Research groups that align lenses, fibres and small samples in a vacuum chamber need a six-axis positioning stage. It should move a small platform along and about all three axes while a beam passes through its middle. Their benches are crowded, so the unit must be low, and cutting the power must not lose the alignment. People will also pick it up by the platform.

We expect to sell 40 a year. The maker is a precision-engineering firm with turning, milling, grinding, erosion, sheet and finishing work, and outside suppliers for castings, mouldings, bearings, ceramics, springs and electronics. The controller stands outside the chamber and is a separate project.

The unit bolts to the bench with three M6 screws, equally spaced on a 145 mm circle. Existing sample holders use M2 screws on a 15 mm grid, and ring holders use circles of 118 and 86 mm. A camera post may be added at the front. It needs a seat 43 mm wide, with four M2 threads at 35 × 8 mm and two 3 mm pin holes 20 mm apart.

| Need | Target or limit |
|---|---|
| Payload | 5 N, centre of gravity up to 40 mm off the middle |
| Travel, each from mid-position alone | X and Y ±18 mm, Z ±10 mm |
| Rotation, likewise | tilt ±7°, yaw ±15° |
| Speed | 15 mm/s level, 10 mm/s vertical |
| Smallest step; repeatability | 5 nm; 100 nm |
| Power off | holds full payload |
| Height at mid-position | 85 mm at most |
| Diameter at rest; swept in motion | 250 mm; 300 mm at most |
| Free aperture at mid-position | 45 mm at least |
| Mass | 2.5 kg at most |
| Lifted by the platform | nothing comes apart |
| Environment | 10⁻⁶ mbar, room temperature |
| Cost to make, without controller | €9,000 |

## Design

**Six freedoms in 85 mm**

The height limit rules first. Stacking six single axes is the simple way, but two 11 mm slides with a 6 mm link already take 28 mm. A lift, two tilt cradles and a turntable would have to share the remaining 57 mm, all round an open beam, with the lowest axis carrying everything.

Six telescopic struts would fit. At 45° between the plates they are about 99 mm long and change by some 13 mm for the sideways travel. But they need twelve joints, each with play, and six telescopic drives.

I choose three legs at 120°. Each has a radial slide, a tangential slide on it, a ramp with a free slide, and a ball under the platform. Six driven slides set six freedoms, and only three ball joints remain.

The ramp's angle follows from lift and force. With ±21 mm of radial travel, 20° lifts only 7.6 mm, which is too little. At 30° I get 21 × tan 30° = 12.1 mm. For force, the worst payload position is 40 mm out towards one leg, whose ball stands at radius 58.3. That leg takes 1/3 + 2/3 × 40/58.3 = 0.79 of the 5 N, or 4.0 N. The platform's share and the free slide's moving parts add about 1.0 N. At 30° the radial drive must push 5.0 × tan 30° = 2.9 N; at 45° it would be 5.0 N. I plan the drives for 3.5 N continuous, so 30° it is.

**One slide, nine times**

The cost aim decides this: all nine slides use the same crossed-roller ways, 60 mm long with 2 mm rollers. The outer rails and cages are bought. The centre rail is our own, in hardened and ground 420 stainless, because it also carries the friction strip, the scale and the next link. A slide is 11 mm high. At 15 mm, two level slides and one sloping one would add 11.5 mm, and the unit would stand 86.5 mm high.

The rollers span 28 mm. With the platform 18 mm towards the far side, the ball is 40 mm inboard of the radial slide's middle, and 5 N makes 200 N·mm, or about 7 N at the outer rollers. That is light work for them. Creeping cages worry me more, so a pinion in each cage runs on racks in both rails. A hardened pin in a 52 mm slot stops every slide at ±25 mm, with the cages still 1 mm from the end screws.

**Moving in nanometres, holding without current**

A screw drive with an 8 mm motor in line adds roughly 30 mm to a slide. The radial slide already reaches from radius 50.5 to 110.5, so the motor would stand in the beam or outside the 250 mm circle. It would also need a lubricated nut in vacuum.

A piezo stick-slip drive fits in the slide's floor. A 5 mm stack pushes an alumina pad along a zirconia strip under the centre rail, slowly forward and quickly back. A leaf spring, set by a screw from below, presses the pad up with about 23 N. At a friction coefficient of 0.3 that holds 7 N with the power off, against the 2.9 N needed. Steps of about 1.2 µm at 18 kHz should give some 20 mm/s.

The stack sits in a phosphor-bronze frame with a thin neck, so the pad can follow the strip. In plan I give its inside corners 0.8 mm radii so that it can be milled rather than eroded, again for cost. Step length varies with load, so counting steps is no use. Each driven slide has a glass scale under its centre rail and a read head in its floor. The head itself isn't in the model yet.

**A ball that must not lift**

Yaw and tilt together are too much for a short flexure, so I use a 5 mm silicon nitride ball in a bronze cone. A forked spring holds it down with 5 to 7 N. That covers an off-centre payload, which lifts the far ball with at most 5 × (2/3 × 40/58.3 − 1/3) = 0.6 N, but not someone lifting the unit: at the mass limit, 25 N could hang on one leg. A bronze pad over the spring therefore stops the tines after about 0.2 mm. The free slide carries force only square to its ramp, so the pad takes 25 / cos 30° = 28.9 N, and 8 mm from the ball its root, 9 mm wide and thinned to 0.9 mm, sees 28.9 × 8 / (9 × 0.9² / 6) = 190 MPa. Hard-rolled phosphor bronze yields at over twice that.

**Metal and processes**

A steel base of this size would weigh about 2 kg by itself, so base, cover and platform are 6061 aluminium. Slide bodies, cross slides, wedges and carriers are 7075. At 40 units a year there are only 240 of the commonest body, too few to repay a mould or die, so these parts are milled. The base and platform are turned first. The two thin springs are laser-cut from hard 301 strip. Most threads go right through, so they vent. Vents for the blind ones and for the foot dowels' holes are still to be drawn.

The base is 8 mm thick, with the radial slides let in by 1 mm. The M6 heads sink 6 mm and leave only 2 mm beneath them, so the bench screws need a modest torque. The front seat takes the camera post.

**Wires that move**

Each driven slide has one 2.2 mm cable with a coaxial core for the piezo and seven small cores for the read head. The radial slide's body stands still, so its cable runs straight inward. The tangential body moves, so its cable hangs in a loop of about 8 mm radius, then passes through a duct under the radial slide, where a second clamp holds it. All six plug into a ring board under the cover. Two trunks in the base's underside run to two rim connectors, one for 100 V and one for signals. One has pins and the other sockets, so they cannot be swapped.

**Building it**

A meshed pinion cannot be pushed along its rack. Cages and outer rails therefore close on the centre rail from the sides, at mid-travel, and go into the body as one pack. Set screws in one wall then take out the play. Dowels are pressed only into bare parts and slip into the next, so no roller feels a press.

The two level slides of a leg are joined first and screwed to the base from below. After wiring and covering, the wedges go on with their free slides pinned at mid-travel. The platform comes last, drawn onto three pillars. Changing a driven slide means taking the leg apart and calibrating again, so it is a job for us and not for the user.

**Against the brief**

- Payload: 2.9 N asked of a 3.5 N drive, before the friction of the preloaded ways, which must be worked out; the drive force is to be tested.
- X and Y: met, ±21 mm.
- Z: met, ±12 mm; at the required 10 mm the radial slide moves 17.3 and the free one 20 mm.
- Tilt: met; 7° asks at most 10.7 mm of a radial slide and 14.5 mm of a free one.
- Yaw: met; 58.3 × sin 15° = 15.1 mm of the 21 available. The full ranges cannot be had together, and the controller must refuse such poses.
- Speed: 20 mm/s level and 20 × tan 30° = 11.5 mm/s vertical expected; to be tested. How warm the stacks get at 18 kHz in vacuum must be calculated first.
- Step and repeatability: to be tested. The free slides and balls lie outside the measured loop, so their play and friction count in full. So does heat: 75 mm of aluminium grows about 1.7 µm per kelvin, and the drift needs a sum.
- Power off: 7 N against 2.9 N by calculation; to be tested, also with a worn pad. A stack that loses its voltage may also shift its slide by about a micron, ten times the repeatability asked, and that would lose the alignment. I therefore make it a condition for the controller that it ends each alignment with all six stacks at 0 V, so that a power cut has no voltage to take from them. A cut before that end can still cost the micron. That stays open until the buyer says whether such a cut counts; if so, the controller needs reserve power to finish. How near it lands at 0 V, how much longer that takes and whether a power cut leaves the alignment where it was are to be tested.
- Height: met, 75 mm.
- Diameter: met, 225 mm at rest. The wedges' outer corners sweep about 272 mm.
- Aperture: met, 50 mm.
- Mass: met, about 2.2 kg from the volumes.
- Lifting: the pads are sized for it, and the epoxy in each ball sees 28.9 N on 13 mm², or 2.2 MPa; to be tested. With 25 N on one leg its radial slide slips, as 25 × tan 30° = 14 N is more than 7 N, so the pose must then be set again.
- Vacuum: to be tested. The FR4 boards, plug housings and epoxy are the likely sources of gas. A vacuum lubricant for the ways has yet to be chosen.
- Bench, holder and post patterns: met, with circles of 145, 118 and 86 mm, a 15 mm grid, and post holes at 35 × 8 and 20 mm.
- Cost: not costed; quotes must be set against the €9,000 before release. The repeated slide, the bought ways and the milled drive frame serve it.

design.py (build123d, millimetres) builds the pieces and their assembly, and ends with product, the parts list, where each made piece names the folder of its shop programs. Its other words: bodies: what moves as one, the first standing still; joins: how the copies of a body hold; joints: a tree, each at 0 in the pose drawn; stops: copies that meet at the end of a range; loops: pins that close a linkage; couples: gears, screws, belts and cables; cables: drawn only; order: each copy with the way it comes from, and how far; show: about six seconds of the product at work; bends: pressed aside as the other moves; carries: the load of its use; yearly: how many are made in a year; spec: the ratings, loads, sizes and flows of such a product; drives: what moves each axis; tools: tool points with their payload. Part 1 of 2:

FILE: design.py
"""Six-axis piezo parallel positioner: three legs of two stick-slip stages, a wedge, a free guide and a ball joint."""

import math

from build123d import *


# Holes and fasteners
PITCH = {1.6: 0.35, 2: 0.4, 2.5: 0.45, 3: 0.5}  # ISO metric coarse
CLEARANCE = {1.6: 1.8, 2: 2.4, 3: 3.4, 6: 6.6}
COUNTERBORE = {1.6: 3.3, 2: 4.2, 3: 6, 6: 11}
COUNTERSINK = {2: 4.5, 3: 6.7}  # ISO 10642 heads
DRILL_POINT = 140
DOWEL_D, DOWEL_L = 2, 6  # ISO 2338 m6 in H7 holes
RAIL_DOWEL_D, RAIL_DOWEL_L = 3, 6  # the same, in the hardened rails' ground holes
DOWEL_PROUD, DOWEL_DEPTH, DOWEL_RUN_OUT, REAM_STOCK = 3, 3.5, 0.6, 0.1
DOWEL_SLIP = 0.05  # a dowel is pressed into the bare piece below and slips into the one above, so that no roller is loaded
LEAD_IN = 0.3
EDGE = 0.3
SINK = {1.6: 2.2, 2: 2.6, 2.5: 3.4, 3: 3.6}  # chamfered mouths of the holes in the outer faces

# Slide, nine times: x along its travel, z = 0 under its feet
STAGE_L, STAGE_W, STAGE_H = 60, 30, 11
BODY_H, FLOOR_H = 10.5, 4.5
CHANNEL_Y = 12
PRELOAD_GAP = 0.2  # behind the rail that the set screws push
WAY_Y, WAY_Z = 6.5, 4  # room under the centre rail
FOOT_Y, FOOT_RELIEF = (7, 12.3), 0.3
TRAVEL, GUIDE_TRAVEL = 21, 25  # the controller's limit; the hard stop, in all nine slides. The controller also refuses poses that ask over 24.5 of a guide.
# The hard stop is a hardened pin in the middle of the body's floor, which the ends of a slot under the centre rail meet. No stop force reaches a cage.
STOP_D, STOP_L, STOP_Z = 2, 6, FOOT_RELIEF  # a push of 30 N asks 200 MPa of its hole
STOP_FIT = 0.02  # an oversize dowel, led by its own chamfer into an H7 hole, which has no shoulder and so holds it by this alone
STOP_SLOT_L, STOP_SLOT_W, STOP_SLOT_Z = 2 * GUIDE_TRAVEL + STOP_D, 2.5, STOP_Z + STOP_L + 0.3

# Crossed-roller rails, size 2
RAIL_H, OUTER_RAIL_W, CENTRE_RAIL_W = 6, 5.5, 11
ROLLER_D, ROLLER_L, ROLLER_PITCH, ROLLERS = 2, 1.8, 3.5, 8
ROLLER_Y, ROLLER_Z = 6, FLOOR_H + RAIL_H / 2
VEE = ROLLER_D / math.sqrt(2)  # from the rollers' centre line to a groove's apex
ROOT_W, ROOT_DEPTH = 0.6, 1.5  # grinding relief at the apex
# A pinion in each cage meshes with a rack in either groove, so that the cage cannot creep. It stays within 12.5 of the racks' middle, and its tips, R1.68, in their seats.
MODULE, PINION_TEETH, PINION_T = 0.12, 26, 0.3  # the racks' tips clear the rollers by 0.1, and the pinion its seats' sides by 0.15
PINION_D = MODULE * PINION_TEETH  # pinion and racks are drawn at their pitch circle and pitch lines
RACK_L, RACK_W, RACK_Y, RACK_SAW_D = 28, 0.5, (PINION_D / 2, 1.9), 25
# A centre rack is set from the ground vee, not from its sawn seat: a gauge that lies in the vee and against the rail's end holds it by its teeth, within 0.01, while the epoxy cures.
RACK_BED = 0.15  # epoxy behind the rack; it takes up the 0.1 either way by which sawing and hardening move the seat
RAIL_PITCH = 15
RAIL_HOLES_X = [k * RAIL_PITCH for k in (-1.5, -0.5, 0.5, 1.5)]
RAIL_DOWELS_X = [-14, 0, 14]
RAIL_DOWEL_DEPTH, RAIL_VENT_D = RAIL_DOWEL_L - DOWEL_PROUD, 2  # the dowel is pressed down to a shoulder
RAIL_SCREW_Y, RAIL_HOLE_D, RAIL_BORE_D, RAIL_BORE_DEPTH = 9.5, 2.55, 4.4, 2  # those of a catalogue way of size 2
END_SCREW_OFFSET = 3.3
END_THREAD_DEPTH = 3.8
CENTRE_RAIL_Z = 5.2
CAGE_ROOM = 1  # between a cage and either end screw when the slide stands at its stop
CAGE_L, CAGE_H, CAGE_T = STAGE_L - GUIDE_TRAVEL - 2 * CAGE_ROOM, 4.6, 0.6
CAGE_NOSE, CAGE_NOSE_L = 1.9, 1.2
MOUNT_X = 27
MOUNT_HOLES = [(x, y) for x in (-MOUNT_X, MOUNT_X) for y in (-RAIL_SCREW_Y, RAIL_SCREW_Y)]
MOUNT_DOWELS = [(x, -RAIL_SCREW_Y) for x in (-RAIL_PITCH, RAIL_PITCH)]
RAIL_THREADS = [(x, y) for y in (-RAIL_SCREW_Y, RAIL_SCREW_Y) for x in RAIL_HOLES_X]
MOUNT_GRIP = 4  # metal under the head of a mounting screw
GUIDE_SCREWS = [(-5.5, 0), (-23, 0)]
GUIDE_DOWELS = [(x, -RAIL_SCREW_Y) for x in (0, -RAIL_PITCH)]
LOCK_HOLE = (RAIL_DOWELS_X[0], 0)  # a 1.9 pin through the centre rail's free dowel hole locks a guide at mid-travel, for assembly and transport

# Stick-slip drive and encoder in a stage's floor
POCKET_X, POCKET_Z, POCKET_R = (-27.5, 29), 2.1, 1.6
FRAME_X, FRAME_L, FRAME_W, FRAME_T = -26, 24.5, 11, 2.7
FRAME_R = 0.8
FRAME_HOLES = [(3, -2.8), (3, 2.8)]
FRAME_RELIEF = 0.4  # beyond its root the frame floats, but for the blade's foot
# The leaf's 23 N reach the pad through an upright flexure blade, slit free in the block right under it. The blade bends with the stroke, so its foot stands still on the leaf.
BLADE_T, BLADE_H, BLADE_FOOT_W, SLIT_W = 0.3, 1.4, 2, 0.4  # the full stroke asks 2 N of the foot, which holds 5.8 (3.5 if greasy), and 60 MPa of the blade
NECK_X, NECK_Z, NECK_T, NECK_ROOT_R = (7, 13.5), 0.9, 0.6, 0.5  # the full stroke builds 22 N at a stuck pad, which slips at 7
ABUTMENT_X, SPINE_Y, BLOCK_Y, BEAM_T = 16, -3, 1.6, 0.8
PIEZO_L, PIEZO_W, PIEZO_H = 5, 3, 2
PIEZO_Z, LEDGE_W = FRAME_T - PIEZO_H, 0.5  # the stack's idle ends lie on two ledges, which also keep the leaf 0.3 off it
# The frame is screwed into a jig by its root, and a pin in the pad's empty seat pulls it open with 45 N, by 0.08. The stack drops in with 0.03 for epoxy at each end.
PIEZO_GRIP = 0.02  # the epoxy takes up what the sizes stray, so the frame, once let go, squeezes the stack with the jig's 45 N
BLOCK_X = ABUTMENT_X + PIEZO_L - PIEZO_GRIP
PIEZO_X = (ABUTMENT_X + BLOCK_X) / 2
TRACK_Y = 3.6  # friction strip on one side, scale on the other
STRIP_L, STRIP_W, STRIP_T = 59, 3, 0.25
REBATE_Y, REBATE_Z = TRACK_Y - STRIP_W / 2, CENTRE_RAIL_Z + 0.35  # both lie sunk in the centre rail against a ground shoulder, 0.5 above the frame
PAD_D, PAD_H, PAD_EDGE, PAD_SEAT_D = 2, 1, 0.1, 2.05
PAD_X, PAD_SEAT_DEPTH = (BLOCK_X + FRAME_L) / 2, POCKET_Z + FRAME_T + PAD_H + STRIP_T - REBATE_Z
BOND_GAP = 0.04
LEAF_X, LEAF_W, LEAF_T, LEAF_PLAY = (6, 23.6), 5.2, 0.5, 0.3  # bears on the frame's root and on its blade
LEAF_DIP_ROOM = 0.2  # the bowed leaf's tips dip 0.05 and 0.09
LEAF_ROOM_X, LEAF_ROOM_Z = (FRAME_X + LEAF_X[0] - LEAF_PLAY, FRAME_X + LEAF_X[1] + LEAF_PLAY), POCKET_Z - LEAF_T - LEAF_DIP_ROOM
LEAF_ROOM_Y = (TRACK_Y - LEAF_W / 2 - LEAF_PLAY, WAY_Y)
FRICTION_SCREW, KEY_HOLE_D = (FRAME_X + 16, TRACK_Y), 2  # set from below through a hole in base or cross slide, in which the screw's end lies
FRICTION_SET = 0.23  # bows the leaf by 0.24 at 620 MPa: 23 N on the pad, which then holds 7 N, and still 4.5 N after 0.1 of wear
SENSOR_PLAY = 0.1  # the pocket's walls guide the board within 0.3 degrees of the scale
SENSOR_X, SENSOR_L, SENSOR_W, SENSOR_T, SENSOR_R = 10.5, 23, 2 * WAY_Y - SENSOR_PLAY, 0.8, 1
SENSOR_HOLES = [(-3, 1.6), (3.5, 1.6)]
SENSOR_NOTCH_W = STOP_D + 0.6  # round the stop pin
# From stop to stop the centre rail covers x = -5 to 5 and the scale -4.5 to 4.5. The read head's window and the only pads at 100 V lie within that.
HEAD_X, HEAD_H = 3.5, 1.4  # the head reads across a gap of 1
COAX_X, LEAD_X, PIEZO_PADS_Y = 2.6, 0.5, (5.2, 3.6)  # pads of the cable's coaxial core and of the stack's leads, sealed with vacuum epoxy
SENSOR_WIRE_PADS = [(9.6, 3 - 1.3 * k) for k in range(7)]
# The stage cable has a coaxial core in its middle, seven cores and a drain wire round that, a served screen and a jacket of expanded PTFE.
# All conductors are AWG 32, and the cores and the coaxial core's dielectric 0.5 across, as the plugs' crimp terminals ask (Molex 50058: AWG 32 to 28, 0.5 to 1).
COAX_D, CORE_D, SCREEN_T, JACKET_T = 0.8, 0.5, 0.05, 0.15
CABLE_D, CABLE_Y = round(COAX_D + 2 * (CORE_D + SCREEN_T + JACKET_T), 1), 4.5
CABLE_SINK, CABLE_SQUEEZE, CABLE_WAY_W = 0.8, 0.2, CABLE_D + 0.4
CABLE_Z = POCKET_Z - CABLE_SINK + CABLE_D / 2
CLAMP_X, CLAMP_L, CLAMP_Y, CLAMP_T, CLAMP_R = 26.5, 4, (-2.5, 6.3), 2, 1
CLAMP_GROOVE = CABLE_D - CABLE_SINK - CABLE_SQUEEZE

# A leg: x outward from the middle of the base
LEG_ANGLES = (90, 210, 330)
RADIAL_X, TANGENT_X, SEAT_Z = 80.5, 89.5, 7
CROSS_T, CROSS_R = 6, 2.5
LINK_GRIP = 2.8  # metal under the head of a screw into a centre rail, whose tip stays above the stop's slot
CROSS_BORE_DEPTH = CROSS_T - LINK_GRIP
CROSS_Z = SEAT_Z + STAGE_H
WEDGE_Z = CROSS_Z + CROSS_T + STAGE_H

# Wedge: x up the slope, z = 0 on the slope, origin under the middle of the guide
SLOPE = 30
SIN, COS, TAN = (f(math.radians(SLOPE)) for f in (math.sin, math.cos, math.tan))
GUIDE_IN, GUIDE_UP = 7, 10.5  # from the middle of the sole
WING_X, WING_R, WEDGE_EDGE = 13.5, 3.5, 0.8
WEDGE_DEPTH = (GUIDE_UP + WING_X * SIN) / COS
WEDGE_BACK = 21  # the upright outer face, from the middle of the sole
WEDGE_GRIP = 5
WEDGE_THREAD_DEPTH = 7
WEDGE_SIDE_HOLES = [(22.5, -3.2), (24.2, -6.7)]
WEDGE_END_HOLES = [(-7.5, -3.3), (7.5, -3.3)]
WEDGE_BACK_HOLES, WEDGE_BACK_D = [(y, 18.5) for y in (-7.5, 0, 7.5)], 1.2
SPARE_DEPTH = 3.5

# Carrier and ball joint: x up the slope, z = 0 on the guide's centre rail
CARRIER_X, CARRIER_W, CARRIER_H = (-31.5, 11.5), 10, 6.5
STEP_X, STEP_H = (-19, -2.5), 11.5
CARRIER_SCREWS_X = [RAIL_HOLES_X[0], RAIL_HOLES_X[2]]
CARRIER_DOWELS_X = RAIL_DOWELS_X[:2]
CARRIER_BORE_DEPTH = CARRIER_H - LINK_GRIP
CARRIER_SIDE_HOLES, CARRIER_SIDE_D = [(-17.6, 3.4), (-6.5, 3.4)], 1.6
BALL_X, BALL_Z, BALL_D = -15.5, 10.5, 5
BALL_HOLE_D = 2
CUP_D, CUP_H, CUP_VENT_D, CUP_Z = 5.5, 2.8, 1.5, 6.5
CUP_APEX = BALL_Z - BALL_D / math.sqrt(2) - CUP_Z
FORK_X, FORK_W, FORK_T, FORK_R = (-3, STEP_X[1] - BALL_X), 9, 0.3, 0.8
FORK_SLOT_W, FORK_SLOT_X = 4.2, 5.5
FORK_HOLES = [(10.8, -2.5), (10.8, 2.5)]
# The spring pad clamps the fork's root and reaches out over its tines. It stops them 0.2 above where the ball holds them, and bears a pull of 45 N.
KEEPER_X, KEEPER_T = (-0.5, FORK_X[1]), 1.5
KEEPER_ROOT_X, KEEPER_RELIEF, KEEPER_SLOT_W, KEEPER_SLOT_X = 8, 0.6, 5.4, 3  # the slot clears the pillar's neck in every pose that the controller allows
FORK_THREAD_DEPTH = 4
PIN_Z, NECK_D, STEM_Z, PILLAR_D, PILLAR_Z = 0.2, 2.4, (2.3, 4), 8, 8
PILLAR_FLATS, PILLAR_FLAT_H = 7, 2.5  # for the gripper that guides the tenon into the platform
TENON_L, TENON_W, TENON_H, TENON_PLAY, TENON_THREAD_DEPTH = 7, 4, 1.5, 0.04, 4.2

# Platform
HEIGHT, PLATFORM_D, PLATFORM_T, APERTURE, RIM_EDGE = 75, 125, 7, 50, 0.5
PLATFORM_Z = HEIGHT - PLATFORM_T
BALL_R = TANGENT_X - GUIDE_IN + BALL_X * COS - (STAGE_H + BALL_Z) * SIN
BALL_HEIGHT = WEDGE_Z + GUIDE_UP + BALL_X * SIN + (STAGE_H + BALL_Z) * COS
PILLAR_L = (PLATFORM_Z - BALL_HEIGHT) / COS
PILLAR_R = BALL_R - PILLAR_L * SIN
MORTISE_DEPTH, PILLAR_BORE_DEPTH = TENON_H + 0.2, 3
GRID, GRID_R = 15, (30, 61)
OUTER_CIRCLE = (59, (10, 70, 110, 170, 190, 250, 290, 350))
INNER_CIRCLE = (43, (75, 165, 255, 345))

# Base and cover
BASE_D, BASE_T = 225, 8
SEAT_X, SEAT_W, SEAT_R = 49, 31, 2
BENCH_CIRCLE, BENCH_BORE_DEPTH = (72.5, (15, 135, 255)), 6
POST_SEAT_W, POST_SEAT_Y, POST_SEAT_DEPTH = 43, -93.5, 1
POST_THREADS = [(x, y) for y in (-97, -105) for x in (-17.5, 17.5)]
POST_PINS, POST_PIN_D = [(-10, -101), (10, -101)], 3
SPARE_THREADS = [(-31, -104), (-31, -99), (27.5, -98), (32.3, -96.5), (41.8, -93.5)]
GROOVE_R, GROOVE_ANGLE, GROOVE_L, GROOVE_W, GROOVE_DEPTH = 100.5, 239.5, 35, 3, 0.5
COVER_D, COVER_T, COVER_EDGE = 125, 3, 1
COVER_CIRCLE, COVER_BORE_D, COVER_BORE_DEPTH = (49, (59, 161, 260)), 6.2, 1.7
NOTCH_X, NOTCH_W, NOTCH_RELIEF_D = 48.7, 31.4, 3.4
COVER_SLOT_X, COVER_SLOT_W = 40.5, 3.4
WELL_R, WELL_Z = (27, 46), 2.5  # wiring well under the cover
BOSS_CIRCLE, BOSS_D, BOSS_Z = (41.5, (0, 60, 120, 180, 240, 300)), 5, 3.2
DIP_X, DIP_Y, DIP_Z = 50.5, (-9, -2.5), 4.5  # way down for a radial stage's cable
DUCT_X, DUCT_Y, DUCT_R = 97.5, -25, 8  # way in for a tangential stage's cable
DUCT_CLAMP_X, DUCT_CLAMP_Z, DUCT_CLAMP_PLAY = 75, 4, 0.2  # its pocket locates the clamp, and the stage shuts it in
DUCT_Z = DUCT_CLAMP_Z - CABLE_SINK
WAYS_END_X = 43  # where duct and dip run out in the well
# A trunk is the 12 or 37 potted leads of its nano-D connector, AWG 30 and 0.6 across, in a braid. It lies in a groove of the underside, which flares at both ends for the leads to fan out.
TRUNK_ANGLES, TRUNK_CORE_D, TRUNK_D, TRUNK_WAY_W, TRUNK_WAY_H = (30, 150), 0.6, (2.8, 4.5), (3.4, 5), 5
WINDOW_X, WINDOW_FLARE = (44.5, 55, 60), 5  # the leads come up through a window into the well, and are then snapped into their plug
FAN_X = (88, 100)  # the braid ends at the first; from there the groove widens to the connector's shell

# Junction board and connectors
RING_R, RING_T, RING_HOLE_D = (27.5, 45), 1, 2.2
SOCKET_X, SOCKET_Y = 31.5, 9.8
STAGE_WAYS, PIEZO_WAYS, SENSOR_WAYS = 10, 12, 40
WAY_PITCH, SENSOR_PITCH = 1.25, 1  # Molex PicoBlade, one row; JST SHD, two rows
STAGE_ROW, PIEZO_ROW, SENSOR_ROW = (STAGE_WAYS - 1) * WAY_PITCH, (PIEZO_WAYS - 1) * WAY_PITCH, (SENSOR_WAYS // 2 - 1) * SENSOR_PITCH
# Of each series: where header and plug begin and end, the header's height, and how far it reaches past its last pin
PICOBLADE = {"socket": (-1.6, 2.6), "plug": (-0.4, 4), "high": 3.4, "margin": 1.5}  # without solder tabs
SHD = {"socket": (-2.55, 2.55), "plug": (-1, 5), "high": 4.5, "margin": 2.05}  # without solder tabs
SOCKET_WALL, PLUG_GRIP, KEY_W, KEY_H = 0.4, 0.02, 0.6, 0.2
HEADROOM_X, HEADROOM_W, HEADROOM_DEPTH, HEADROOM_R = (27.5, 41.5), 27, 1.4, 3.2  # in the cover's underside, 0.7 above the sensor trunk's header
OUTLET_X, OUTLET_Z = 111.5, 3
OUTLET_L, OUTLET_WIDTHS, OUTLET_H, EAR_W, EAR_T = 7, (12, 19), 3.2, 4, 1.5  # nano-D, 15 and 37 ways, without contacts and jack screws
OUTLET_HOLE_X, OUTLET_THREAD_DEPTH, OUTLET_PLAY = -4, 3.2, 0.5
MOUTH_WALL, MOUTH_H, MOUTH_DEPTH = 2.8, 2.2, 2
TRUNK_CORES, OUTLET_PITCH = (PIEZO_WAYS, 37), 0.635
TAG_X, TAG_ANGLE = -14, 200  # beside the fan a solder tag takes the braid's pigtail to the bare base
TAG_D, TAG_HOLE_D, TAG_T, TAG_L, TAG_W, TAG_EYE_D = 4.2, 2.2, 0.3, 7.9, 2.2, 1  # solder tag M2

STAND = (Align.CENTER, Align.CENTER, Align.MIN)
HANG = (Align.CENTER, Align.CENTER, Align.MAX)


def polar(radius, angles):
    return [(radius * math.cos(math.radians(a)), radius * math.sin(math.radians(a))) for a in angles]


PLATFORM_THREADS = [(x, y) for y in (j * GRID for j in range(-4, 5)) for x in ((i + 0.5) * GRID for i in range(-4, 4)) if GRID_R[0] < math.hypot(x, y) < GRID_R[1]]
PLATFORM_THREADS += polar(*OUTER_CIRCLE) + polar(*INNER_CIRCLE)

# Where the links stand
OVER = Rot(180, 0, 0)
LEGS = [Rot(0, 0, a) for a in LEG_ANGLES]
TRUNKS = [Rot(0, 0, a) for a in TRUNK_ANGLES]
RADIAL = Pos(RADIAL_X, 0, SEAT_Z) * Rot(0, 0, 180)
CROSS = Pos(RADIAL_X, 0, CROSS_Z)
TANGENT_ON_CROSS = Pos(TANGENT_X - RADIAL_X, 0, CROSS_T) * Rot(0, 0, -90)
LEVEL = Rot(0, SLOPE, 0)
SOLE = LEVEL * Pos(GUIDE_IN, 0, -GUIDE_UP)  # the middle of the wedge's sole
WEDGE = Pos(TANGENT_X, 0, WEDGE_Z) * SOLE.inverse()
GUIDE_ON_WEDGE = Rot(0, 0, 180)
CARRIER = WEDGE * Pos(0, 0, STAGE_H)
BALL = CARRIER * Pos(BALL_X, 0, BALL_Z)
TENON = Pos(0, 0, PILLAR_L) * LEVEL
RADIALS = [leg * RADIAL for leg in LEGS]
TANGENTS = [leg * CROSS * TANGENT_ON_CROSS for leg in LEGS]
GUIDES = [leg * WEDGE * GUIDE_ON_WEDGE for leg in LEGS]
DRIVEN = RADIALS + TANGENTS
SLIDES = DRIVEN + GUIDES
STAGE_SOCKETS = [leg * Pos(SOCKET_X, side * SOCKET_Y, BOSS_Z + RING_T) for side in (-1, 1) for leg in LEGS]
TRUNK_SOCKETS = [trunk * Pos(SOCKET_X, 0, BOSS_Z + RING_T) for trunk in TRUNKS]
OUTLETS = [trunk * Pos(OUTLET_X, 0, OUTLET_Z) for trunk in TRUNKS]


def spots(place, points, z=0):
    return [place * Pos(x, y, z) for x, y in points]


def along(xs, y=0):
    return [(x, y) for x in xs]


def ear_holes(width):
    return [(OUTLET_HOLE_X, side * (width + EAR_W) / 2) for side in (-1, 1)]


OUTLET_SCREWS = [p for outlet, width in zip(OUTLETS, OUTLET_WIDTHS) for p in spots(outlet, ear_holes(width))]
TAGS = [outlet * Pos(TAG_X, (width + EAR_W) / 2) * Rot(0, 0, TAG_ANGLE) for outlet, width in zip(OUTLETS, OUTLET_WIDTHS)]


def both_sides(half):
    """An outline that is symmetric about x, from its half at +y."""
    return [(x, -y) for x, y in half] + half[::-1]


WINDOWS = [both_sides([(WINDOW_X[0], w / 2 + WINDOW_FLARE), (WINDOW_X[1], w / 2), (WINDOW_X[2], w / 2)]) for w in TRUNK_WAY_W]
TRUNK_WAYS = [both_sides([(WINDOW_X[0] + WINDOW_FLARE, w / 2), (FAN_X[0], w / 2), (FAN_X[1], shell / 2 + OUTLET_PLAY), (BASE_D / 2 + 5, shell / 2 + OUTLET_PLAY)])
              for w, shell in zip(TRUNK_WAY_W, OUTLET_WIDTHS)]
SHELF_HALVES = [shell / 2 + EAR_W + OUTLET_PLAY for shell in OUTLET_WIDTHS]


def facing(direction, point):
    """A place on a face that looks that way."""
    return Plane(origin=point, z_dir=direction).location


def span(xs, ys, r=0, mode=Mode.ADD):
    """A rectangle between two x and two y."""
    with Locations((sum(xs) / 2, sum(ys) / 2)):
        if r:
            RectangleRounded(xs[1] - xs[0], ys[1] - ys[0], r, mode=mode)
        else:
            Rectangle(xs[1] - xs[0], ys[1] - ys[0], mode=mode)


def bore(d, depth):
    Cylinder(d / 2, depth, align=HANG, mode=Mode.SUBTRACT)


def sink(d):
    Cone(0, d / 2, d / 2, align=HANG, mode=Mode.SUBTRACT)


def drilled(d, depth):
    bore(d, depth)
    with Locations((0, 0, -depth)):
        Cone(0, d / 2, d / 2 / math.tan(math.radians(DRILL_POINT / 2)), align=HANG, mode=Mode.SUBTRACT)


def tapped(d, depth):
    bore(d, depth)
    drilled(d - PITCH[d], depth + 2 * PITCH[d])


def counterbored(d, depth, through):
    bore(COUNTERBORE[d], depth)
    bore(CLEARANCE[d], through)


def countersunk(d, through):
    sink(COUNTERSINK[d])
    bore(CLEARANCE[d], through)


def dowel_hole(d=DOWEL_D, open_at=None):
    sink(d + 2 * LEAD_IN)
    bore(d, open_at or DOWEL_DEPTH)
    if not open_at:
        drilled(d - REAM_STOCK, DOWEL_DEPTH + DOWEL_RUN_OUT)


def ring(d, height):
    """A plate with the aperture in its middle."""
    with BuildSketch() as plan:
        Circle(d / 2)
        Circle(APERTURE / 2, mode=Mode.SUBTRACT)
    extrude(plan.sketch, amount=height)


def make_base():
    with BuildPart() as base:
        ring(BASE_D, BASE_T)
        chamfer(base.edges().filter_by(GeomType.CIRCLE), RIM_EDGE)
        top = Pos(0, 0, BASE_T)
        with BuildSketch(Plane.XY.offset(SEAT_Z)):  # seats of the radial stages
            with Locations(*LEGS):
                span((SEAT_X, BASE_D), (-SEAT_W / 2, SEAT_W / 2), SEAT_R)
        extrude(amount=BASE_T, mode=Mode.SUBTRACT)
        with BuildSketch(Plane.XY.offset(BASE_T - POST_SEAT_DEPTH)):  # seat of an optional post
            span((-POST_SEAT_W / 2, POST_SEAT_W / 2), (-BASE_D, POST_SEAT_Y), POCKET_R)
        extrude(amount=BASE_T, mode=Mode.SUBTRACT)
        with BuildSketch(Plane.XY.offset(BASE_T - GROOVE_DEPTH)):
            with PolarLocations(GROOVE_R, 1, GROOVE_ANGLE):
                SlotOverall(GROOVE_L, GROOVE_W, rotation=90)
        extrude(amount=BASE_T, mode=Mode.SUBTRACT)
        with BuildSketch(Plane.XY.offset(WELL_Z)):  # wiring well
            Circle(WELL_R[1])
            Circle(WELL_R[0], mode=Mode.SUBTRACT)
        extrude(amount=BASE_T, mode=Mode.SUBTRACT)
        with Locations(*spots(Pos(), polar(*BOSS_CIRCLE), WELL_Z)):
            Cylinder(BOSS_D / 2, BOSS_Z - WELL_Z, align=STAND)
        with BuildSketch(Plane.XY.offset(DIP_Z)):
            with Locations(*LEGS):
                span((WAYS_END_X - POCKET_R, DIP_X), DIP_Y, POCKET_R)
        extrude(amount=BASE_T, mode=Mode.SUBTRACT)
        with BuildSketch(mode=Mode.PRIVATE) as duct:  # cable duct under a radial stage
            with BuildLine():
                FilletPolyline((DUCT_X, DUCT_Y), (DUCT_X, CABLE_Y), (WAYS_END_X, CABLE_Y), radius=DUCT_R)
                offset(amount=CABLE_WAY_W / 2)
            make_face()
        for leg in LEGS:
            extrude(leg * Pos(0, 0, DUCT_Z) * duct.sketch, amount=BASE_T, dir=(0, 0, 1), mode=Mode.SUBTRACT)
        with BuildSketch(Plane.XY.offset(DUCT_CLAMP_Z)):
            with Locations(*[leg * Pos(DUCT_CLAMP_X, sum(CLAMP_Y) / 2) for leg in LEGS]):
                RectangleRounded(CLAMP_L + 2 * DUCT_CLAMP_PLAY, CLAMP_Y[1] - CLAMP_Y[0] + 2 * DUCT_CLAMP_PLAY, CLAMP_R + DUCT_CLAMP_PLAY)
        extrude(amount=BASE_T, mode=Mode.SUBTRACT)
        for outlines, height in ((WINDOWS, BASE_T), (TRUNK_WAYS, TRUNK_WAY_H)):  # trunk cables and their sockets lie in the underside
            for trunk, outline in zip(TRUNKS, outlines):
                with BuildSketch(Plane(trunk)) as plan:
                    Polygon(*outline, align=None)
                    fillet(plan.vertices(), POCKET_R)
                extrude(amount=height, mode=Mode.SUBTRACT)
        with BuildSketch():  # shelves for the sockets' ears and the screens' tags
            for trunk, half in zip(TRUNKS, SHELF_HALVES):
                with Locations(trunk):
                    span((FAN_X[0], BASE_D), (-half, half), POCKET_R)
        extrude(amount=OUTLET_Z, mode=Mode.SUBTRACT)
        with Locations(*[p * OVER for p in OUTLET_SCREWS]):
            tapped(1.6, OUTLET_THREAD_DEPTH)
        with Locations(*[p * OVER for p in TAGS]):
            bore(2, BASE_T)
        with Locations(*[p * OVER for stage in RADIALS for p in spots(stage, MOUNT_HOLES, -SEAT_Z)]):
            counterbored(2, SEAT_Z - MOUNT_GRIP, BASE_T)
        with Locations(*[leg * Pos(DUCT_CLAMP_X, 0) * OVER for leg in LEGS]):
            countersunk(2, BASE_T)
        with Locations(*[p for stage in RADIALS for p in spots(stage, MOUNT_DOWELS)]):
            dowel_hole()
        with Locations(*spots(top, polar(*BENCH_CIRCLE))):  # ISO 4762 M6 into the bench
            counterbored(6, BENCH_BORE_DEPTH, BASE_T)
            sink(COUNTERBORE[6] + 2 * RIM_EDGE)
        with Locations(*spots(top, polar(*COVER_CIRCLE))):
            bore(3, BASE_T)
        with Locations(*spots(top, polar(*BOSS_CIRCLE))):
            bore(2, BASE_T)
        with Locations(*spots(top, POST_THREADS, -POST_SEAT_DEPTH), *spots(top, SPARE_THREADS)):
            bore(2, BASE_T)
            sink(SINK[2])
        with Locations(*spots(top, POST_PINS, -POST_SEAT_DEPTH)):
            bore(POST_PIN_D, BASE_T)
            sink(SINK[POST_PIN_D])
        with Locations(*[stage * Pos(*FRICTION_SCREW) for stage in RADIALS]):
            bore(KEY_HOLE_D, SEAT_Z)
    return base.part


def make_cover():
    with BuildPart() as cover:
        ring(COVER_D, COVER_T)
        chamfer(cover.edges().group_by(Axis.Z)[-1].sort_by(SortBy.RADIUS)[-1], COVER_EDGE)
        chamfer(cover.edges().group_by(Axis.Z)[-1].sort_by(SortBy.RADIUS)[0], RIM_EDGE)
        with BuildSketch():
            with Locations(*LEGS):
                span((NOTCH_X, COVER_D), (-NOTCH_W / 2, NOTCH_W / 2))
                span((COVER_SLOT_X, COVER_D), (-CABLE_Y - COVER_SLOT_W / 2, -CABLE_Y + COVER_SLOT_W / 2), POCKET_R)
                with Locations(*[(NOTCH_X, side * (NOTCH_W - NOTCH_RELIEF_D) / 2) for side in (-1, 1)]):
                    Circle(NOTCH_RELIEF_D / 2)
        extrude(amount=COVER_T, mode=Mode.SUBTRACT)
        with BuildSketch(Plane(TRUNKS[1])):
            span(HEADROOM_X, (-HEADROOM_W / 2, HEADROOM_W / 2), HEADROOM_R)
        extrude(amount=HEADROOM_DEPTH, mode=Mode.SUBTRACT)
        with Locations(*spots(Pos(), polar(*COVER_CIRCLE), COVER_T)):
            bore(COVER_BORE_D, COVER_BORE_DEPTH)
            bore(CLEARANCE[3], COVER_T)
    return cover.part


def make_platform():
    with BuildPart() as platform:
        ring(PLATFORM_D, PLATFORM_T)
        chamfer(platform.edges().filter_by(GeomType.CIRCLE), RIM_EDGE)
        pillars = [leg * Pos(PILLAR_R, 0) for leg in LEGS]
        with BuildSketch():
            with Locations(*pillars):
                SlotOverall(TENON_L, TENON_W)
        extrude(amount=MORTISE_DEPTH, mode=Mode.SUBTRACT)
        chamfer([e for e in platform.edges().group_by(Axis.Z)[0] if e.length < TENON_L], LEAD_IN)
        with Locations(*[p * Pos(0, 0, PLATFORM_T) for p in pillars]):
            counterbored(1.6, PILLAR_BORE_DEPTH, PLATFORM_T)
        with Locations(*spots(Pos(), PLATFORM_THREADS, PLATFORM_T)):  # M2 for the payload
            bore(2, PLATFORM_T)
    return platform.part


def make_channel():
    """What the driven and the free slide's bodies share: a channel on one broad foot, with the threads for its rails and the stop pin's hole."""
    ends = (-STAGE_L, STAGE_L)
    with BuildPart() as channel:
        Box(STAGE_L, STAGE_W, BODY_H, align=STAND)
        with BuildSketch(Plane.XY.offset(FLOOR_H)):
            span(ends, (-CHANNEL_Y - PRELOAD_GAP, CHANNEL_Y))
        extrude(amount=BODY_H, mode=Mode.SUBTRACT)
        chamfer(channel.edges().group_by(Axis.Z)[-1], EDGE)
        with BuildSketch(Plane.XY.offset(WAY_Z)):
            span(ends, (-WAY_Y, WAY_Y))
        extrude(amount=BODY_H, mode=Mode.SUBTRACT)
        chamfer(channel.edges().filter_by(Axis.X).filter_by_position(Axis.Y, -RAIL_SCREW_Y, RAIL_SCREW_Y).group_by(Axis.Z)[-1], LEAD_IN)
        with BuildSketch():
            span(ends, (FOOT_Y[1], STAGE_W))
            mirror(about=Plane.XZ)
        extrude(amount=FOOT_RELIEF, mode=Mode.SUBTRACT)
        with Locations(*spots(Pos(), RAIL_THREADS, FLOOR_H)):
            bore(2, FLOOR_H)
        with Locations(*[facing((0, -1, 0), (x, -STAGE_W / 2, ROLLER_Z)) for x in RAIL_HOLES_X]):
            bore(2, STAGE_W / 2 - CHANNEL_Y)
            sink(SINK[2])
        with Locations((0, 0, WAY_Z)):
            bore(STOP_D, WAY_Z)
    return channel.part


def make_stage_body():
    with BuildPart() as body:
        add(make_channel())
        with BuildSketch():
            span((-STAGE_L, STAGE_L), (-FOOT_Y[0], FOOT_Y[0]))
        extrude(amount=FOOT_RELIEF, mode=Mode.SUBTRACT)
        for xs, ys, z in ((POCKET_X, (-WAY_Y, WAY_Y), POCKET_Z), (LEAF_ROOM_X, LEAF_ROOM_Y, LEAF_ROOM_Z)):
            with BuildSketch(Plane.XY.offset(z)):
                span(xs, ys, POCKET_R)
            extrude(amount=BODY_H, mode=Mode.SUBTRACT)
        with BuildSketch(Plane.XY.offset(POCKET_Z - CABLE_SINK)):
            with Locations((STAGE_L / 2, CABLE_Y)):
                SlotOverall(STAGE_L - 2 * SENSOR_X - SENSOR_L, CABLE_WAY_W)
        extrude(amount=BODY_H, mode=Mode.SUBTRACT)
        with Locations(*spots(Pos(), MOUNT_HOLES, FLOOR_H)):
            bore(2, FLOOR_H)
        with Locations(*spots(Pos(SENSOR_X, 0), SENSOR_HOLES, FLOOR_H), (*FRICTION_SCREW, FLOOR_H)):
            bore(1.6, FLOOR_H)
        with Locations(*[p * OVER for p in spots(Pos(FRAME_X, 0), FRAME_HOLES, FOOT_RELIEF) + [Pos(CLAMP_X, 0, FOOT_RELIEF)]]):
            countersunk(2, FLOOR_H)
        with Locations(*[p * OVER for p in spots(Pos(), MOUNT_DOWELS)]):
            dowel_hole(DOWEL_D + DOWEL_SLIP, FLOOR_H)
    return body.part


def make_guide_body():
    with BuildPart() as body:
        add(make_channel())
        with Locations(*spots(Pos(), GUIDE_SCREWS, WAY_Z)):
            countersunk(3, WAY_Z)
        with Locations((*LOCK_HOLE, WAY_Z)):
            bore(RAIL_VENT_D, WAY_Z)
        with Locations(*[p * OVER for p in spots(Pos(), GUIDE_DOWELS)]):
            dowel_hole(DOWEL_D + DOWEL_SLIP, FLOOR_H)
    return body.part


def raceway():
    """The section that a row of rollers takes out of its two rails."""
    Rectangle(ROLLER_D, ROLLER_D, rotation=45, mode=Mode.SUBTRACT)
    Rectangle(2 * ROOT_DEPTH, ROOT_W, mode=Mode.SUBTRACT)


def rack_seat(y, side, bed=0):
    """Deepens the root of the groove that lies on that side of the rollers at y, for the rack and its bed."""
    with BuildSketch(Plane.XY.offset(ROLLER_Z)) as saw_cut:
        with Locations((0, y + side * (RACK_Y[1] + bed - RACK_SAW_D / 2))):
            SlotCenterToCenter(RACK_L, RACK_SAW_D)
    extrude(saw_cut.sketch, amount=ROOT_W / 2, both=True, mode=Mode.SUBTRACT)


def rail_ends(ys):
    """Places of the end screws at the height of the rollers, first at +x."""
    return [facing((end, 0, 0), (end * STAGE_L / 2, y, ROLLER_Z)) for end in (1, -1) for y in ys]


def make_outer_rail():
    rack = make_rack()
    with BuildPart() as rail:
        with BuildSketch(Plane.YZ):
            span((CHANNEL_Y - OUTER_RAIL_W, CHANNEL_Y), (FLOOR_H, FLOOR_H + RAIL_H))
            with Locations((ROLLER_Y, ROLLER_Z)):
                raceway()
        extrude(amount=STAGE_L / 2, both=True)
        rack_seat(ROLLER_Y, 1)
        with Locations((0, ROLLER_Y, ROLLER_Z)):
            add(rack)
        with Locations(*spots(Pos(), along(RAIL_HOLES_X, RAIL_SCREW_Y), FLOOR_H + RAIL_H)):
            bore(RAIL_BORE_D, RAIL_BORE_DEPTH)
            bore(RAIL_HOLE_D, RAIL_H)
        with Locations(*rail_ends([ROLLER_Y + END_SCREW_OFFSET])):
            tapped(2.5, END_THREAD_DEPTH)
    return rail.part


def make_centre_rail():
    with BuildPart() as rail:
        with BuildSketch(Plane.YZ):
            span((-CENTRE_RAIL_W / 2, CENTRE_RAIL_W / 2), (CENTRE_RAIL_Z, STAGE_H))
            for ys in ((REBATE_Y, CENTRE_RAIL_W), (-CENTRE_RAIL_W, -REBATE_Y)):
                span(ys, (0, REBATE_Z), mode=Mode.SUBTRACT)
            with Locations((-ROLLER_Y, ROLLER_Z), (ROLLER_Y, ROLLER_Z)):
                raceway()
        extrude(amount=STAGE_L / 2, both=True)
        rack_seat(ROLLER_Y, -1, RACK_BED)
        rack_seat(-ROLLER_Y, 1, RACK_BED)
        with BuildSketch(Plane.XY.offset(STOP_SLOT_Z)):
            SlotOverall(STOP_SLOT_L, STOP_SLOT_W)
        extrude(amount=-RAIL_H, mode=Mode.SUBTRACT)
        with Locations(*spots(Pos(), along(RAIL_HOLES_X), STAGE_H)):
            bore(3, RAIL_H)
        with Locations(*spots(Pos(), along(RAIL_DOWELS_X), STAGE_H)):
            dowel_hole(RAIL_DOWEL_D, RAIL_DOWEL_DEPTH)
            bore(RAIL_VENT_D, RAIL_H)
        with Locations(*rail_ends([END_SCREW_OFFSET - ROLLER_Y, ROLLER_Y - END_SCREW_OFFSET])):
            tapped(2.5, END_THREAD_DEPTH)
    return rail.part


def make_roller_cage():
    with BuildPart() as cage:
        Box(CAGE_L, CAGE_T, CAGE_H)
        with GridLocations(CAGE_L - CAGE_NOSE_L, 0, 2, 1):
            Box(CAGE_NOSE_L, CAGE_NOSE, CAGE_NOSE, rotation=(45, 0, 0))
        with Locations(*[Pos(end * k * ROLLER_PITCH, 0) * Rot(45 * end * (-1) ** k, 0, 0) for end in (-1, 1) for k in range(1, ROLLERS // 2 + 1)]):
            Cylinder(ROLLER_D / 2, ROLLER_L)
        Cylinder(PINION_D / 2, PINION_T)
    return cage.part


def make_rack():
    with BuildPart() as rack:
        with BuildSketch():
            span((-RACK_L / 2, RACK_L / 2), RACK_Y)
        extrude(amount=RACK_W / 2, both=True)
    return rack.part


def make_drive_frame():
    """A root, a neck that lets the pad follow the rail, and a block on two beams that the piezo pushes. The block stands on a blade."""
    with BuildPart() as frame:
        with BuildSketch():
            span((0, FRAME_L), (-FRAME_W / 2, FRAME_W / 2), FRAME_R)
            span((ABUTMENT_X, BLOCK_X), (SPINE_Y, BLOCK_Y), FRAME_R, Mode.SUBTRACT)
            span((ABUTMENT_X + LEDGE_W, BLOCK_X - LEDGE_W), (0, FRAME_W), mode=Mode.SUBTRACT)
            span((BLOCK_X + BEAM_T, FRAME_L - BEAM_T), (SPINE_Y, BLOCK_Y), FRAME_R, Mode.SUBTRACT)
        extrude(amount=FRAME_T)
        with BuildSketch(Plane.XY.offset(PIEZO_Z)):
            span((ABUTMENT_X, BLOCK_X), (SPINE_Y, FRAME_W), FRAME_R)
        extrude(amount=PIEZO_H, mode=Mode.SUBTRACT)
        top = frame.edges().group_by(Axis.Z)[-1]
        chamfer(top.filter_by_position(Axis.X, ABUTMENT_X - EDGE, BLOCK_X + EDGE).filter_by_position(Axis.Y, SPINE_Y - EDGE, TRACK_Y), LEAD_IN)
        with BuildSketch(Plane.XZ):
            span(NECK_X, (NECK_Z + NECK_T, 2 * FRAME_T), NECK_ROOT_R)
            span(NECK_X, (-FRAME_T, NECK_Z), NECK_ROOT_R)
        extrude(amount=FRAME_W, both=True, mode=Mode.SUBTRACT)
        with BuildSketch():
            span((NECK_X[0], 2 * FRAME_L), (-FRAME_W, FRAME_W))
            with Locations((PAD_X, TRACK_Y)):
                Rectangle(BLADE_T, BLADE_FOOT_W, mode=Mode.SUBTRACT)
        extrude(amount=FRAME_RELIEF, mode=Mode.SUBTRACT)
        with BuildSketch():
            with Locations(*[(PAD_X + side * (BLADE_T + SLIT_W) / 2, TRACK_Y) for side in (-1, 1)]):
                Rectangle(SLIT_W, 2 * TRACK_Y)
        extrude(amount=BLADE_H, mode=Mode.SUBTRACT)
        with Locations(*spots(Pos(), FRAME_HOLES, FRAME_T)):
            bore(2, FRAME_T)
        with Locations((PAD_X, TRACK_Y, FRAME_T)):
            bore(PAD_SEAT_D, PAD_SEAT_DEPTH)
    return frame.part


def make_drive_spring():
    with BuildPart() as leaf:
        with BuildSketch():
            span(LEAF_X, (-LEAF_W / 2, LEAF_W / 2), POCKET_R)
        extrude(amount=LEAF_T)
    return leaf.part


def make_friction_pad():
    with BuildPart() as pad:
        Cylinder(PAD_D / 2, PAD_H, align=STAND)
        chamfer(pad.edges().filter_by(GeomType.CIRCLE), PAD_EDGE)
    return pad.part


def make_piezo_stack():
    with BuildPart() as stack:
        Box(PIEZO_L, PIEZO_W, PIEZO_H, align=STAND)
    return stack.part


def make_friction_strip():
    with BuildPart() as strip:
        Box(STRIP_L, STRIP_W, STRIP_T, align=HANG)
    return strip.part


def make_scale():
    with BuildPart() as glass:
        Box(STRIP_L, STRIP_W, STRIP_T, align=HANG)
    return glass.part


def make_sensor_board():
    with BuildPart() as board:
        with BuildSketch():
            RectangleRounded(SENSOR_L, SENSOR_W, SENSOR_R)
            with Locations((-SENSOR_L / 2, 0)):
                SlotOverall(SENSOR_L - 2 * SENSOR_X + SENSOR_NOTCH_W, SENSOR_NOTCH_W, mode=Mode.SUBTRACT)
            with Locations(*SENSOR_HOLES):
                Circle(CLEARANCE[1.6] / 2, mode=Mode.SUBTRACT)
        extrude(amount=SENSOR_T)
    return board.part


def make_cable_clamp():
    with BuildPart() as clamp:
        with BuildSketch():
            span((-CLAMP_L / 2, CLAMP_L / 2), CLAMP_Y, CLAMP_R)
            Circle(2 / 2, mode=Mode.SUBTRACT)
        extrude(amount=CLAMP_T)
        with Locations((0, CABLE_Y)):
            Box(CLAMP_L, CABLE_D, CLAMP_GROOVE, align=STAND, mode=Mode.SUBTRACT)
    return clamp.part


def make_cross_slide():
    with BuildPart() as cross:
        with BuildSketch() as plan:
            Rectangle(STAGE_L, STAGE_W)
            with Locations((TANGENT_X - RADIAL_X, 0)):
                Rectangle(STAGE_W, STAGE_L)
            fillet([v for v in plan.vertices() if abs(v.Y) < STAGE_L / 2 - EDGE and abs(v.X) < STAGE_L / 2 - EDGE], CROSS_R)
        extrude(amount=CROSS_T)
        chamfer(cross.edges().filter_by(Plane.XY), EDGE)
        with Locations(*spots(Pos(), along(RAIL_HOLES_X), CROSS_T)):
            counterbored(3, CROSS_BORE_DEPTH, CROSS_T)
        with Locations(*[p * OVER for p in spots(TANGENT_ON_CROSS, MOUNT_HOLES, -CROSS_T)]):
            counterbored(2, CROSS_T - MOUNT_GRIP, CROSS_T)
        with Locations(*spots(TANGENT_ON_CROSS, MOUNT_DOWELS)):
            dowel_hole()
        with Locations(TANGENT_ON_CROSS * Pos(*FRICTION_SCREW)):  # clear of the base when the radial stage is run out
            bore(KEY_HOLE_D, CROSS_T)
        with Locations(*[p * OVER for p in spots(Pos(), along(RAIL_DOWELS_X[::2]))]):
            dowel_hole(RAIL_DOWEL_D + DOWEL_SLIP)
    return cross.part


WEDGE_SCREWS = [(0, RAIL_HOLES_X[0]), (0, RAIL_HOLES_X[-1])]
WEDGE_DOWELS = [(0, y) for y in RAIL_DOWELS_X[::2]]


def make_wedge():
    with BuildPart() as wedge:
        with BuildSketch() as plan:
            span((-WING_X, STAGE_L / 2), (-STAGE_L / 2, STAGE_L / 2))
            for ys in ((STAGE_W / 2, STAGE_L), (-STAGE_L, -STAGE_W / 2)):
                span((WING_X, STAGE_L), ys, WING_R, Mode.SUBTRACT)
            chamfer(plan.vertices().group_by(Axis.X)[-1] + [v for v in plan.vertices() if v.X > 0 and abs(v.Y) > STAGE_L / 2 - EDGE], WEDGE_EDGE)
        extrude(amount=-WEDGE_DEPTH)
        chamfer(wedge.edges().group_by(Axis.Z)[-1], EDGE)
        split(bisect_by=Plane(SOLE), keep=Keep.TOP)
        split(bisect_by=Plane(SOLE * facing((1, 0, 0), (WEDGE_BACK, 0, 0))), keep=Keep.BOTTOM)
        with BuildSketch(Plane(SOLE)):  # the outer face's upright edges
            with Locations((WEDGE_BACK, -STAGE_W / 2), (WEDGE_BACK, STAGE_W / 2)):
                RegularPolygon(WEDGE_EDGE, 4)
        extrude(amount=STAGE_L, mode=Mode.SUBTRACT)
        with Locations(*spots(SOLE, WEDGE_SCREWS, WEDGE_GRIP + WEDGE_DEPTH)):
            counterbored(3, WEDGE_DEPTH, WEDGE_GRIP + WEDGE_DEPTH)
        with Locations(*[p * OVER for p in spots(SOLE, WEDGE_DOWELS)]):
            dowel_hole(RAIL_DOWEL_D + DOWEL_SLIP)
        with Locations(*spots(GUIDE_ON_WEDGE, GUIDE_DOWELS)):
            dowel_hole()
        with Locations(*spots(GUIDE_ON_WEDGE, GUIDE_SCREWS)):
            tapped(3, WEDGE_THREAD_DEPTH)
        with Locations(*[facing((0, side, 0), (x, side * STAGE_W / 2, z)) for side in (-1, 1) for x, z in WEDGE_SIDE_HOLES]):
            tapped(2.5, SPARE_DEPTH)
            sink(SINK[2.5])
        with Locations(*[facing((1, 0, 0), (STAGE_L / 2, y, z)) for y, z in WEDGE_END_HOLES]):
            tapped(2, SPARE_DEPTH)
            sink(SINK[2])
        with Locations(*[SOLE * facing((1, 0, 0), (WEDGE_BACK, y, z)) for y, z in WEDGE_BACK_HOLES]):
            drilled(WEDGE_BACK_D, WEDGE_BACK_D)
    return wedge.part


CARRIER_SIDE = [(CARRIER_X[0], 0), (CARRIER_X[1], 0), (CARRIER_X[1], CARRIER_H), (STEP_X[1], CARRIER_H), (STEP_X[1], STEP_H),
                (STEP_X[0], STEP_H), (STEP_X[0], CARRIER_H), (CARRIER_X[0] + CARRIER_H * TAN, CARRIER_H)]


def make_carrier():
    with BuildPart() as carrier:
        with BuildSketch(Plane.XZ):
            Polygon(*CARRIER_SIDE, align=None)
        extrude(amount=CARRIER_W / 2, both=True)
        chamfer(carrier.edges().filter_by(Plane.XZ), EDGE)
        with Locations(*[facing((0, side, 0), (x, side * CARRIER_W / 2, z)) for side in (-1, 1) for x, z in CARRIER_SIDE_HOLES]):
            bore(CARRIER_SIDE_D, CARRIER_W)
            sink(SINK[CARRIER_SIDE_D])
        with Locations(*spots(Pos(), along(CARRIER_SCREWS_X), CARRIER_H)):
            counterbored(3, CARRIER_BORE_DEPTH, CARRIER_H)
        with Locations(*[p * OVER for p in spots(Pos(), along(CARRIER_DOWELS_X))]):
            dowel_hole(RAIL_DOWEL_D + DOWEL_SLIP)
        with Locations((BALL_X, 0, STEP_H)):
            bore(CUP_D, STEP_H - CUP_Z)
            sink(CUP_D + 2 * LEAD_IN)
        with Locations(*spots(Pos(BALL_X, 0), FORK_HOLES, STEP_H)):
            tapped(1.6, FORK_THREAD_DEPTH)
    return carrier.part


def make_ball_seat():
    r = (CUP_D - BOND_GAP) / 2
    with BuildPart() as seat:
        with BuildSketch(Plane.XZ):
            Polygon((CUP_VENT_D / 2, 0), (r, 0), (r, CUP_H), (CUP_H - CUP_APEX, CUP_H), (CUP_VENT_D / 2, CUP_APEX + CUP_VENT_D / 2), align=None)
        revolve(axis=Axis.Z)
    return seat.part


def make_ball():
    with BuildPart() as ball:
        Sphere(BALL_D / 2)
        Cylinder(BALL_HOLE_D / 2, BALL_D, align=STAND, mode=Mode.SUBTRACT)
    return ball.part


PILLAR_END = PILLAR_L + TENON_H / COS + PILLAR_D / 2 * TAN
PIN_R = (BALL_HOLE_D - BOND_GAP) / 2
PILLAR_SIDE = [(PIN_R, PIN_Z), (PIN_R, STEM_Z[0]), (NECK_D / 2, STEM_Z[0]), (NECK_D / 2, STEM_Z[1]), (PILLAR_D / 2, PILLAR_Z), (PILLAR_D / 2, PILLAR_END)]

def make_ball_pillar():
    with BuildPart() as pillar:
        with BuildSketch(Plane.XZ):
            Polygon((0, PIN_Z), *PILLAR_SIDE, (0, PILLAR_END), align=None)
        revolve(axis=Axis.Z)
        split(bisect_by=Plane(TENON), keep=Keep.BOTTOM)
        with BuildSketch(Plane(TENON)):
            SlotOverall(TENON_L - TENON_PLAY, TENON_W - TENON_PLAY)
        extrude(amount=TENON_H)
        chamfer(pillar.faces().filter_by(Plane(TENON)).sort_by(Axis.Z)[-1].edges(), LEAD_IN)
        with BuildSketch(Plane(TENON)):
            for ys in ((PILLAR_FLATS / 2, PILLAR_D), (-PILLAR_D, -PILLAR_FLATS / 2)):
                span((-PILLAR_D, PILLAR_D), ys)
        extrude(amount=-PILLAR_FLAT_H, mode=Mode.SUBTRACT)
        with Locations(TENON * Pos(0, 0, TENON_H)):
            tapped(1.6, TENON_THREAD_DEPTH)
    return pillar.part


def make_fork_spring():
    with BuildPart() as fork:
        with BuildSketch():
            span(FORK_X, (-FORK_W / 2, FORK_W / 2), FORK_R)
            with Locations((FORK_X[0], 0)):
                SlotOverall(2 * (FORK_SLOT_X - FORK_X[0]), FORK_SLOT_W, mode=Mode.SUBTRACT)
            with Locations(*FORK_HOLES):
                Circle(CLEARANCE[1.6] / 2, mode=Mode.SUBTRACT)
        extrude(amount=FORK_T)
    return fork.part


def make_spring_pad():
    with BuildPart() as pad:
        with BuildSketch():
            span(KEEPER_X, (-FORK_W / 2, FORK_W / 2), FORK_R)
            with Locations((KEEPER_X[0], 0)):
                SlotOverall(2 * (KEEPER_SLOT_X - KEEPER_X[0]), KEEPER_SLOT_W, mode=Mode.SUBTRACT)
            with Locations(*FORK_HOLES):
                Circle(CLEARANCE[1.6] / 2, mode=Mode.SUBTRACT)
        extrude(amount=KEEPER_T)
        with BuildSketch():
            span((KEEPER_X[0], KEEPER_ROOT_X), (-FORK_W, FORK_W))
        extrude(amount=KEEPER_RELIEF, mode=Mode.SUBTRACT)
    return pad.part


def make_junction_board():
    with BuildPart() as board:
        with BuildSketch():
            Circle(RING_R[1])
            Circle(RING_R[0], mode=Mode.SUBTRACT)
            with Locations(*polar(*BOSS_CIRCLE)):
                Circle(RING_HOLE_D / 2, mode=Mode.SUBTRACT)
        extrude(amount=RING_T)
    return board.part


def make_plug(row, series):
    half, (start, end) = row / 2 + series["margin"] - SOCKET_WALL, series["plug"]
    with BuildPart() as plug:
        with BuildSketch(Plane.YZ.offset(start)):
            span((-half, half), (SOCKET_WALL, series["high"] - SOCKET_WALL))
            span((half - KEY_W, half), (SOCKET_WALL - KEY_H, SOCKET_WALL))  # polarising key
        extrude(amount=end - start)
    return plug.part


def make_socket(row, series):
    half = row / 2 + series["margin"]
    plug = make_plug(row - PLUG_GRIP, series)
    with BuildPart() as socket:
        with BuildSketch():
            span(series["socket"], (-half, half))
        extrude(amount=series["high"])
        add(plug, mode=Mode.SUBTRACT)
    return socket.part


def make_screen_tag():
    with BuildPart() as tag:
        with BuildSketch():
            Circle(TAG_D / 2)
            SlotCenterPoint((TAG_L / 2, 0), (TAG_L, 0), TAG_W)
            Circle(TAG_HOLE_D / 2, mode=Mode.SUBTRACT)
            with Locations((TAG_L, 0)):
                Circle(TAG_EYE_D / 2, mode=Mode.SUBTRACT)
        extrude(amount=TAG_T)
    return tag.part


def make_outlet(width):
    with BuildPart() as outlet:
        with BuildSketch(Plane.YZ):
            span((-width / 2 - EAR_W, width / 2 + EAR_W), (-EAR_T, 0))
            span((-width / 2, width / 2), (-EAR_T, OUTLET_H - EAR_T))
        extrude(amount=-OUTLET_L)
        with BuildSketch(Plane.YZ):
            with Locations((0, OUTLET_H / 2 - EAR_T)):
                Trapezoid(width - 2 * MOUTH_WALL, MOUTH_H, 75)
        extrude(amount=-MOUTH_DEPTH, mode=Mode.SUBTRACT)
        with Locations(*ear_holes(width)):
            bore(CLEARANCE[1.6], EAR_T)
    return outlet.part


def make_screw(head, d, length, key, key_depth):
    """head: its half section from the shank up to the top; key: across the flats of its hexagon socket."""
    with BuildPart() as screw:
        with BuildSketch(Plane.XZ):
            Polygon((0, -length), (d / 2, -length), *head, (0, head[-1][1]), align=None)
        revolve(axis=Axis.Z)
        with BuildSketch(Plane.XY.offset(head[-1][1])):
            RegularPolygon(key / 2, 6, major_radius=False)
        extrude(amount=-key_depth, mode=Mode.SUBTRACT)
    return screw.part


def make_cap_screw(d, length):
    r, key = {1.6: (1.5, 1.5), 2: (1.9, 1.5), 3: (2.75, 2.5)}[d]  # ISO 4762
    return make_screw([(d / 2, 0), (r, 0), (r, d)], d, length, key, 0.55 * d)


def make_button_screw(d, length):
    r, high, key = {2.5: (2.35, 1.4, 1.5), 3: (2.85, 1.65, 2)}[d]  # ISO 7380
    return make_screw([(d / 2, 0), (r, 0), (r, 0.2 * high), (0.8 * r, 0.65 * high), (0.48 * r, high)], d, length, key, 0.7 * high)


def make_pan_screw(d, length):
    r, high, key = {1.6: (1.6, 1.3, 1.3), 2: (2, 1.6, 1.5)}[d]  # ISO 7045, recess
    return make_screw([(d / 2, 0), (r, 0), (r, 0.45 * high), (0.6 * r, high)], d, length, key, 0.6 * high)


def make_countersunk_screw(d, length):
    r, key = COUNTERSINK[d] / 2, {2: 1.3, 3: 2}[d]  # ISO 10642
    return make_screw([(d / 2, d / 2 - r), (r, 0)], d, length, key, 0.4 * d)


def make_set_screw(d, length):
    return make_screw([(d / 2, 0)], d, length, {1.6: 0.7, 2: 0.9}[d], 0.8)  # ISO 4026


def make_dowel(d, length):
    with BuildPart() as dowel:
        Cylinder(d / 2, length, align=STAND)
        chamfer(dowel.edges().filter_by(GeomType.CIRCLE), 0.1 * d)
    return dowel.part


def on(places, *offsets):
    return [place * offset for place in places for offset in offsets]


def under(places):
    return [place * OVER for place in places]


HERE = Pos()
SIDES = (Rot(0, 0, 0), Rot(0, 0, 180))
CROSSES, WEDGES, CARRIERS, BALLS = (on(LEGS, place) for place in (CROSS, WEDGE, CARRIER, BALL))
RACES = on(on(SLIDES, *SIDES), Pos(0, ROLLER_Y, ROLLER_Z))
FRAMES = on(DRIVEN, Pos(FRAME_X, 0, POCKET_Z))
SENSORS = on(DRIVEN, Pos(SENSOR_X, 0, POCKET_Z))
CLAMPS = on(DRIVEN, Pos(CLAMP_X, 0, POCKET_Z)) + on(LEGS, Pos(DUCT_CLAMP_X, 0, DUCT_CLAMP_Z))
FORKS = on(CARRIERS, Pos(BALL_X, 0, STEP_H))
OUTER_ENDS = rail_ends([-ROLLER_Y - END_SCREW_OFFSET, ROLLER_Y + END_SCREW_OFFSET])
CENTRE_ENDS = rail_ends([END_SCREW_OFFSET - ROLLER_Y, ROLLER_Y - END_SCREW_OFFSET])
PRELOAD_L, FRICTION_L = 2.5, 2
PRELOADS = [facing((0, -1, 0), (x, -CHANNEL_Y - PRELOAD_L, ROLLER_Z)) for x in RAIL_HOLES_X]
FOOT_DOWELS = on(DRIVEN, *spots(HERE, MOUNT_DOWELS, DOWEL_PROUD - DOWEL_L)) + on(GUIDES, *spots(HERE, GUIDE_DOWELS, DOWEL_PROUD - DOWEL_L))
TOP_DOWELS = on(DRIVEN, *spots(HERE, along(RAIL_DOWELS_X[::2]), STAGE_H + DOWEL_PROUD - RAIL_DOWEL_L)) + on(CARRIERS, *spots(HERE, along(CARRIER_DOWELS_X), DOWEL_PROUD - RAIL_DOWEL_L))

if __name__ == "__main__":
    stage_body, guide_body, outer_rail, centre_rail, roller_cage = make_stage_body(), make_guide_body(), make_outer_rail(), make_centre_rail(), make_roller_cage()
    drive_frame, piezo_stack, friction_pad, friction_strip, glass_scale = make_drive_frame(), make_piezo_stack(), make_friction_pad(), make_friction_strip(), make_scale()
    sensor_board, cable_clamp, cross_slide, wedge, carrier = make_sensor_board(), make_cable_clamp(), make_cross_slide(), make_wedge(), make_carrier()
    ball_seat, ball, ball_pillar, fork_spring, spring_pad = make_ball_seat(), make_ball(), make_ball_pillar(), make_fork_spring(), make_spring_pad()
    stage_socket, stage_plug, rack, drive_spring = make_socket(STAGE_ROW, PICOBLADE), make_plug(STAGE_ROW, PICOBLADE), make_rack(), make_drive_spring()
    foot_dowel, rail_dowel, stop_pin = make_dowel(DOWEL_D, DOWEL_L), make_dowel(RAIL_DOWEL_D, RAIL_DOWEL_L), make_dowel(STOP_D + STOP_FIT, STOP_L)
    rail_screw, mount_screw, slide_screw, wedge_screw = make_cap_screw(2, 8), make_cap_screw(2, 8), make_cap_screw(3, 6), make_cap_screw(3, 8)
    fork_screw, pillar_screw, end_screw, cover_screw = make_cap_screw(1.6, 5), make_cap_screw(1.6, 6), make_button_screw(2.5, 3), make_button_screw(3, 6)
    sensor_screw, outlet_screw, ring_screw = make_cap_screw(1.6, 2.5), make_pan_screw(1.6, 4), make_pan_screw(2, 3)
    frame_screw, duct_screw, guide_screw = make_countersunk_screw(2, 4), make_countersunk_screw(2, 6), make_countersunk_screw(3, 10)
    preload_screw, friction_screw = make_set_screw(2, PRELOAD_L), make_set_screw(1.6, FRICTION_L)
    screen_tag, tag_screw = make_screen_tag(), make_pan_screw(2, 4)
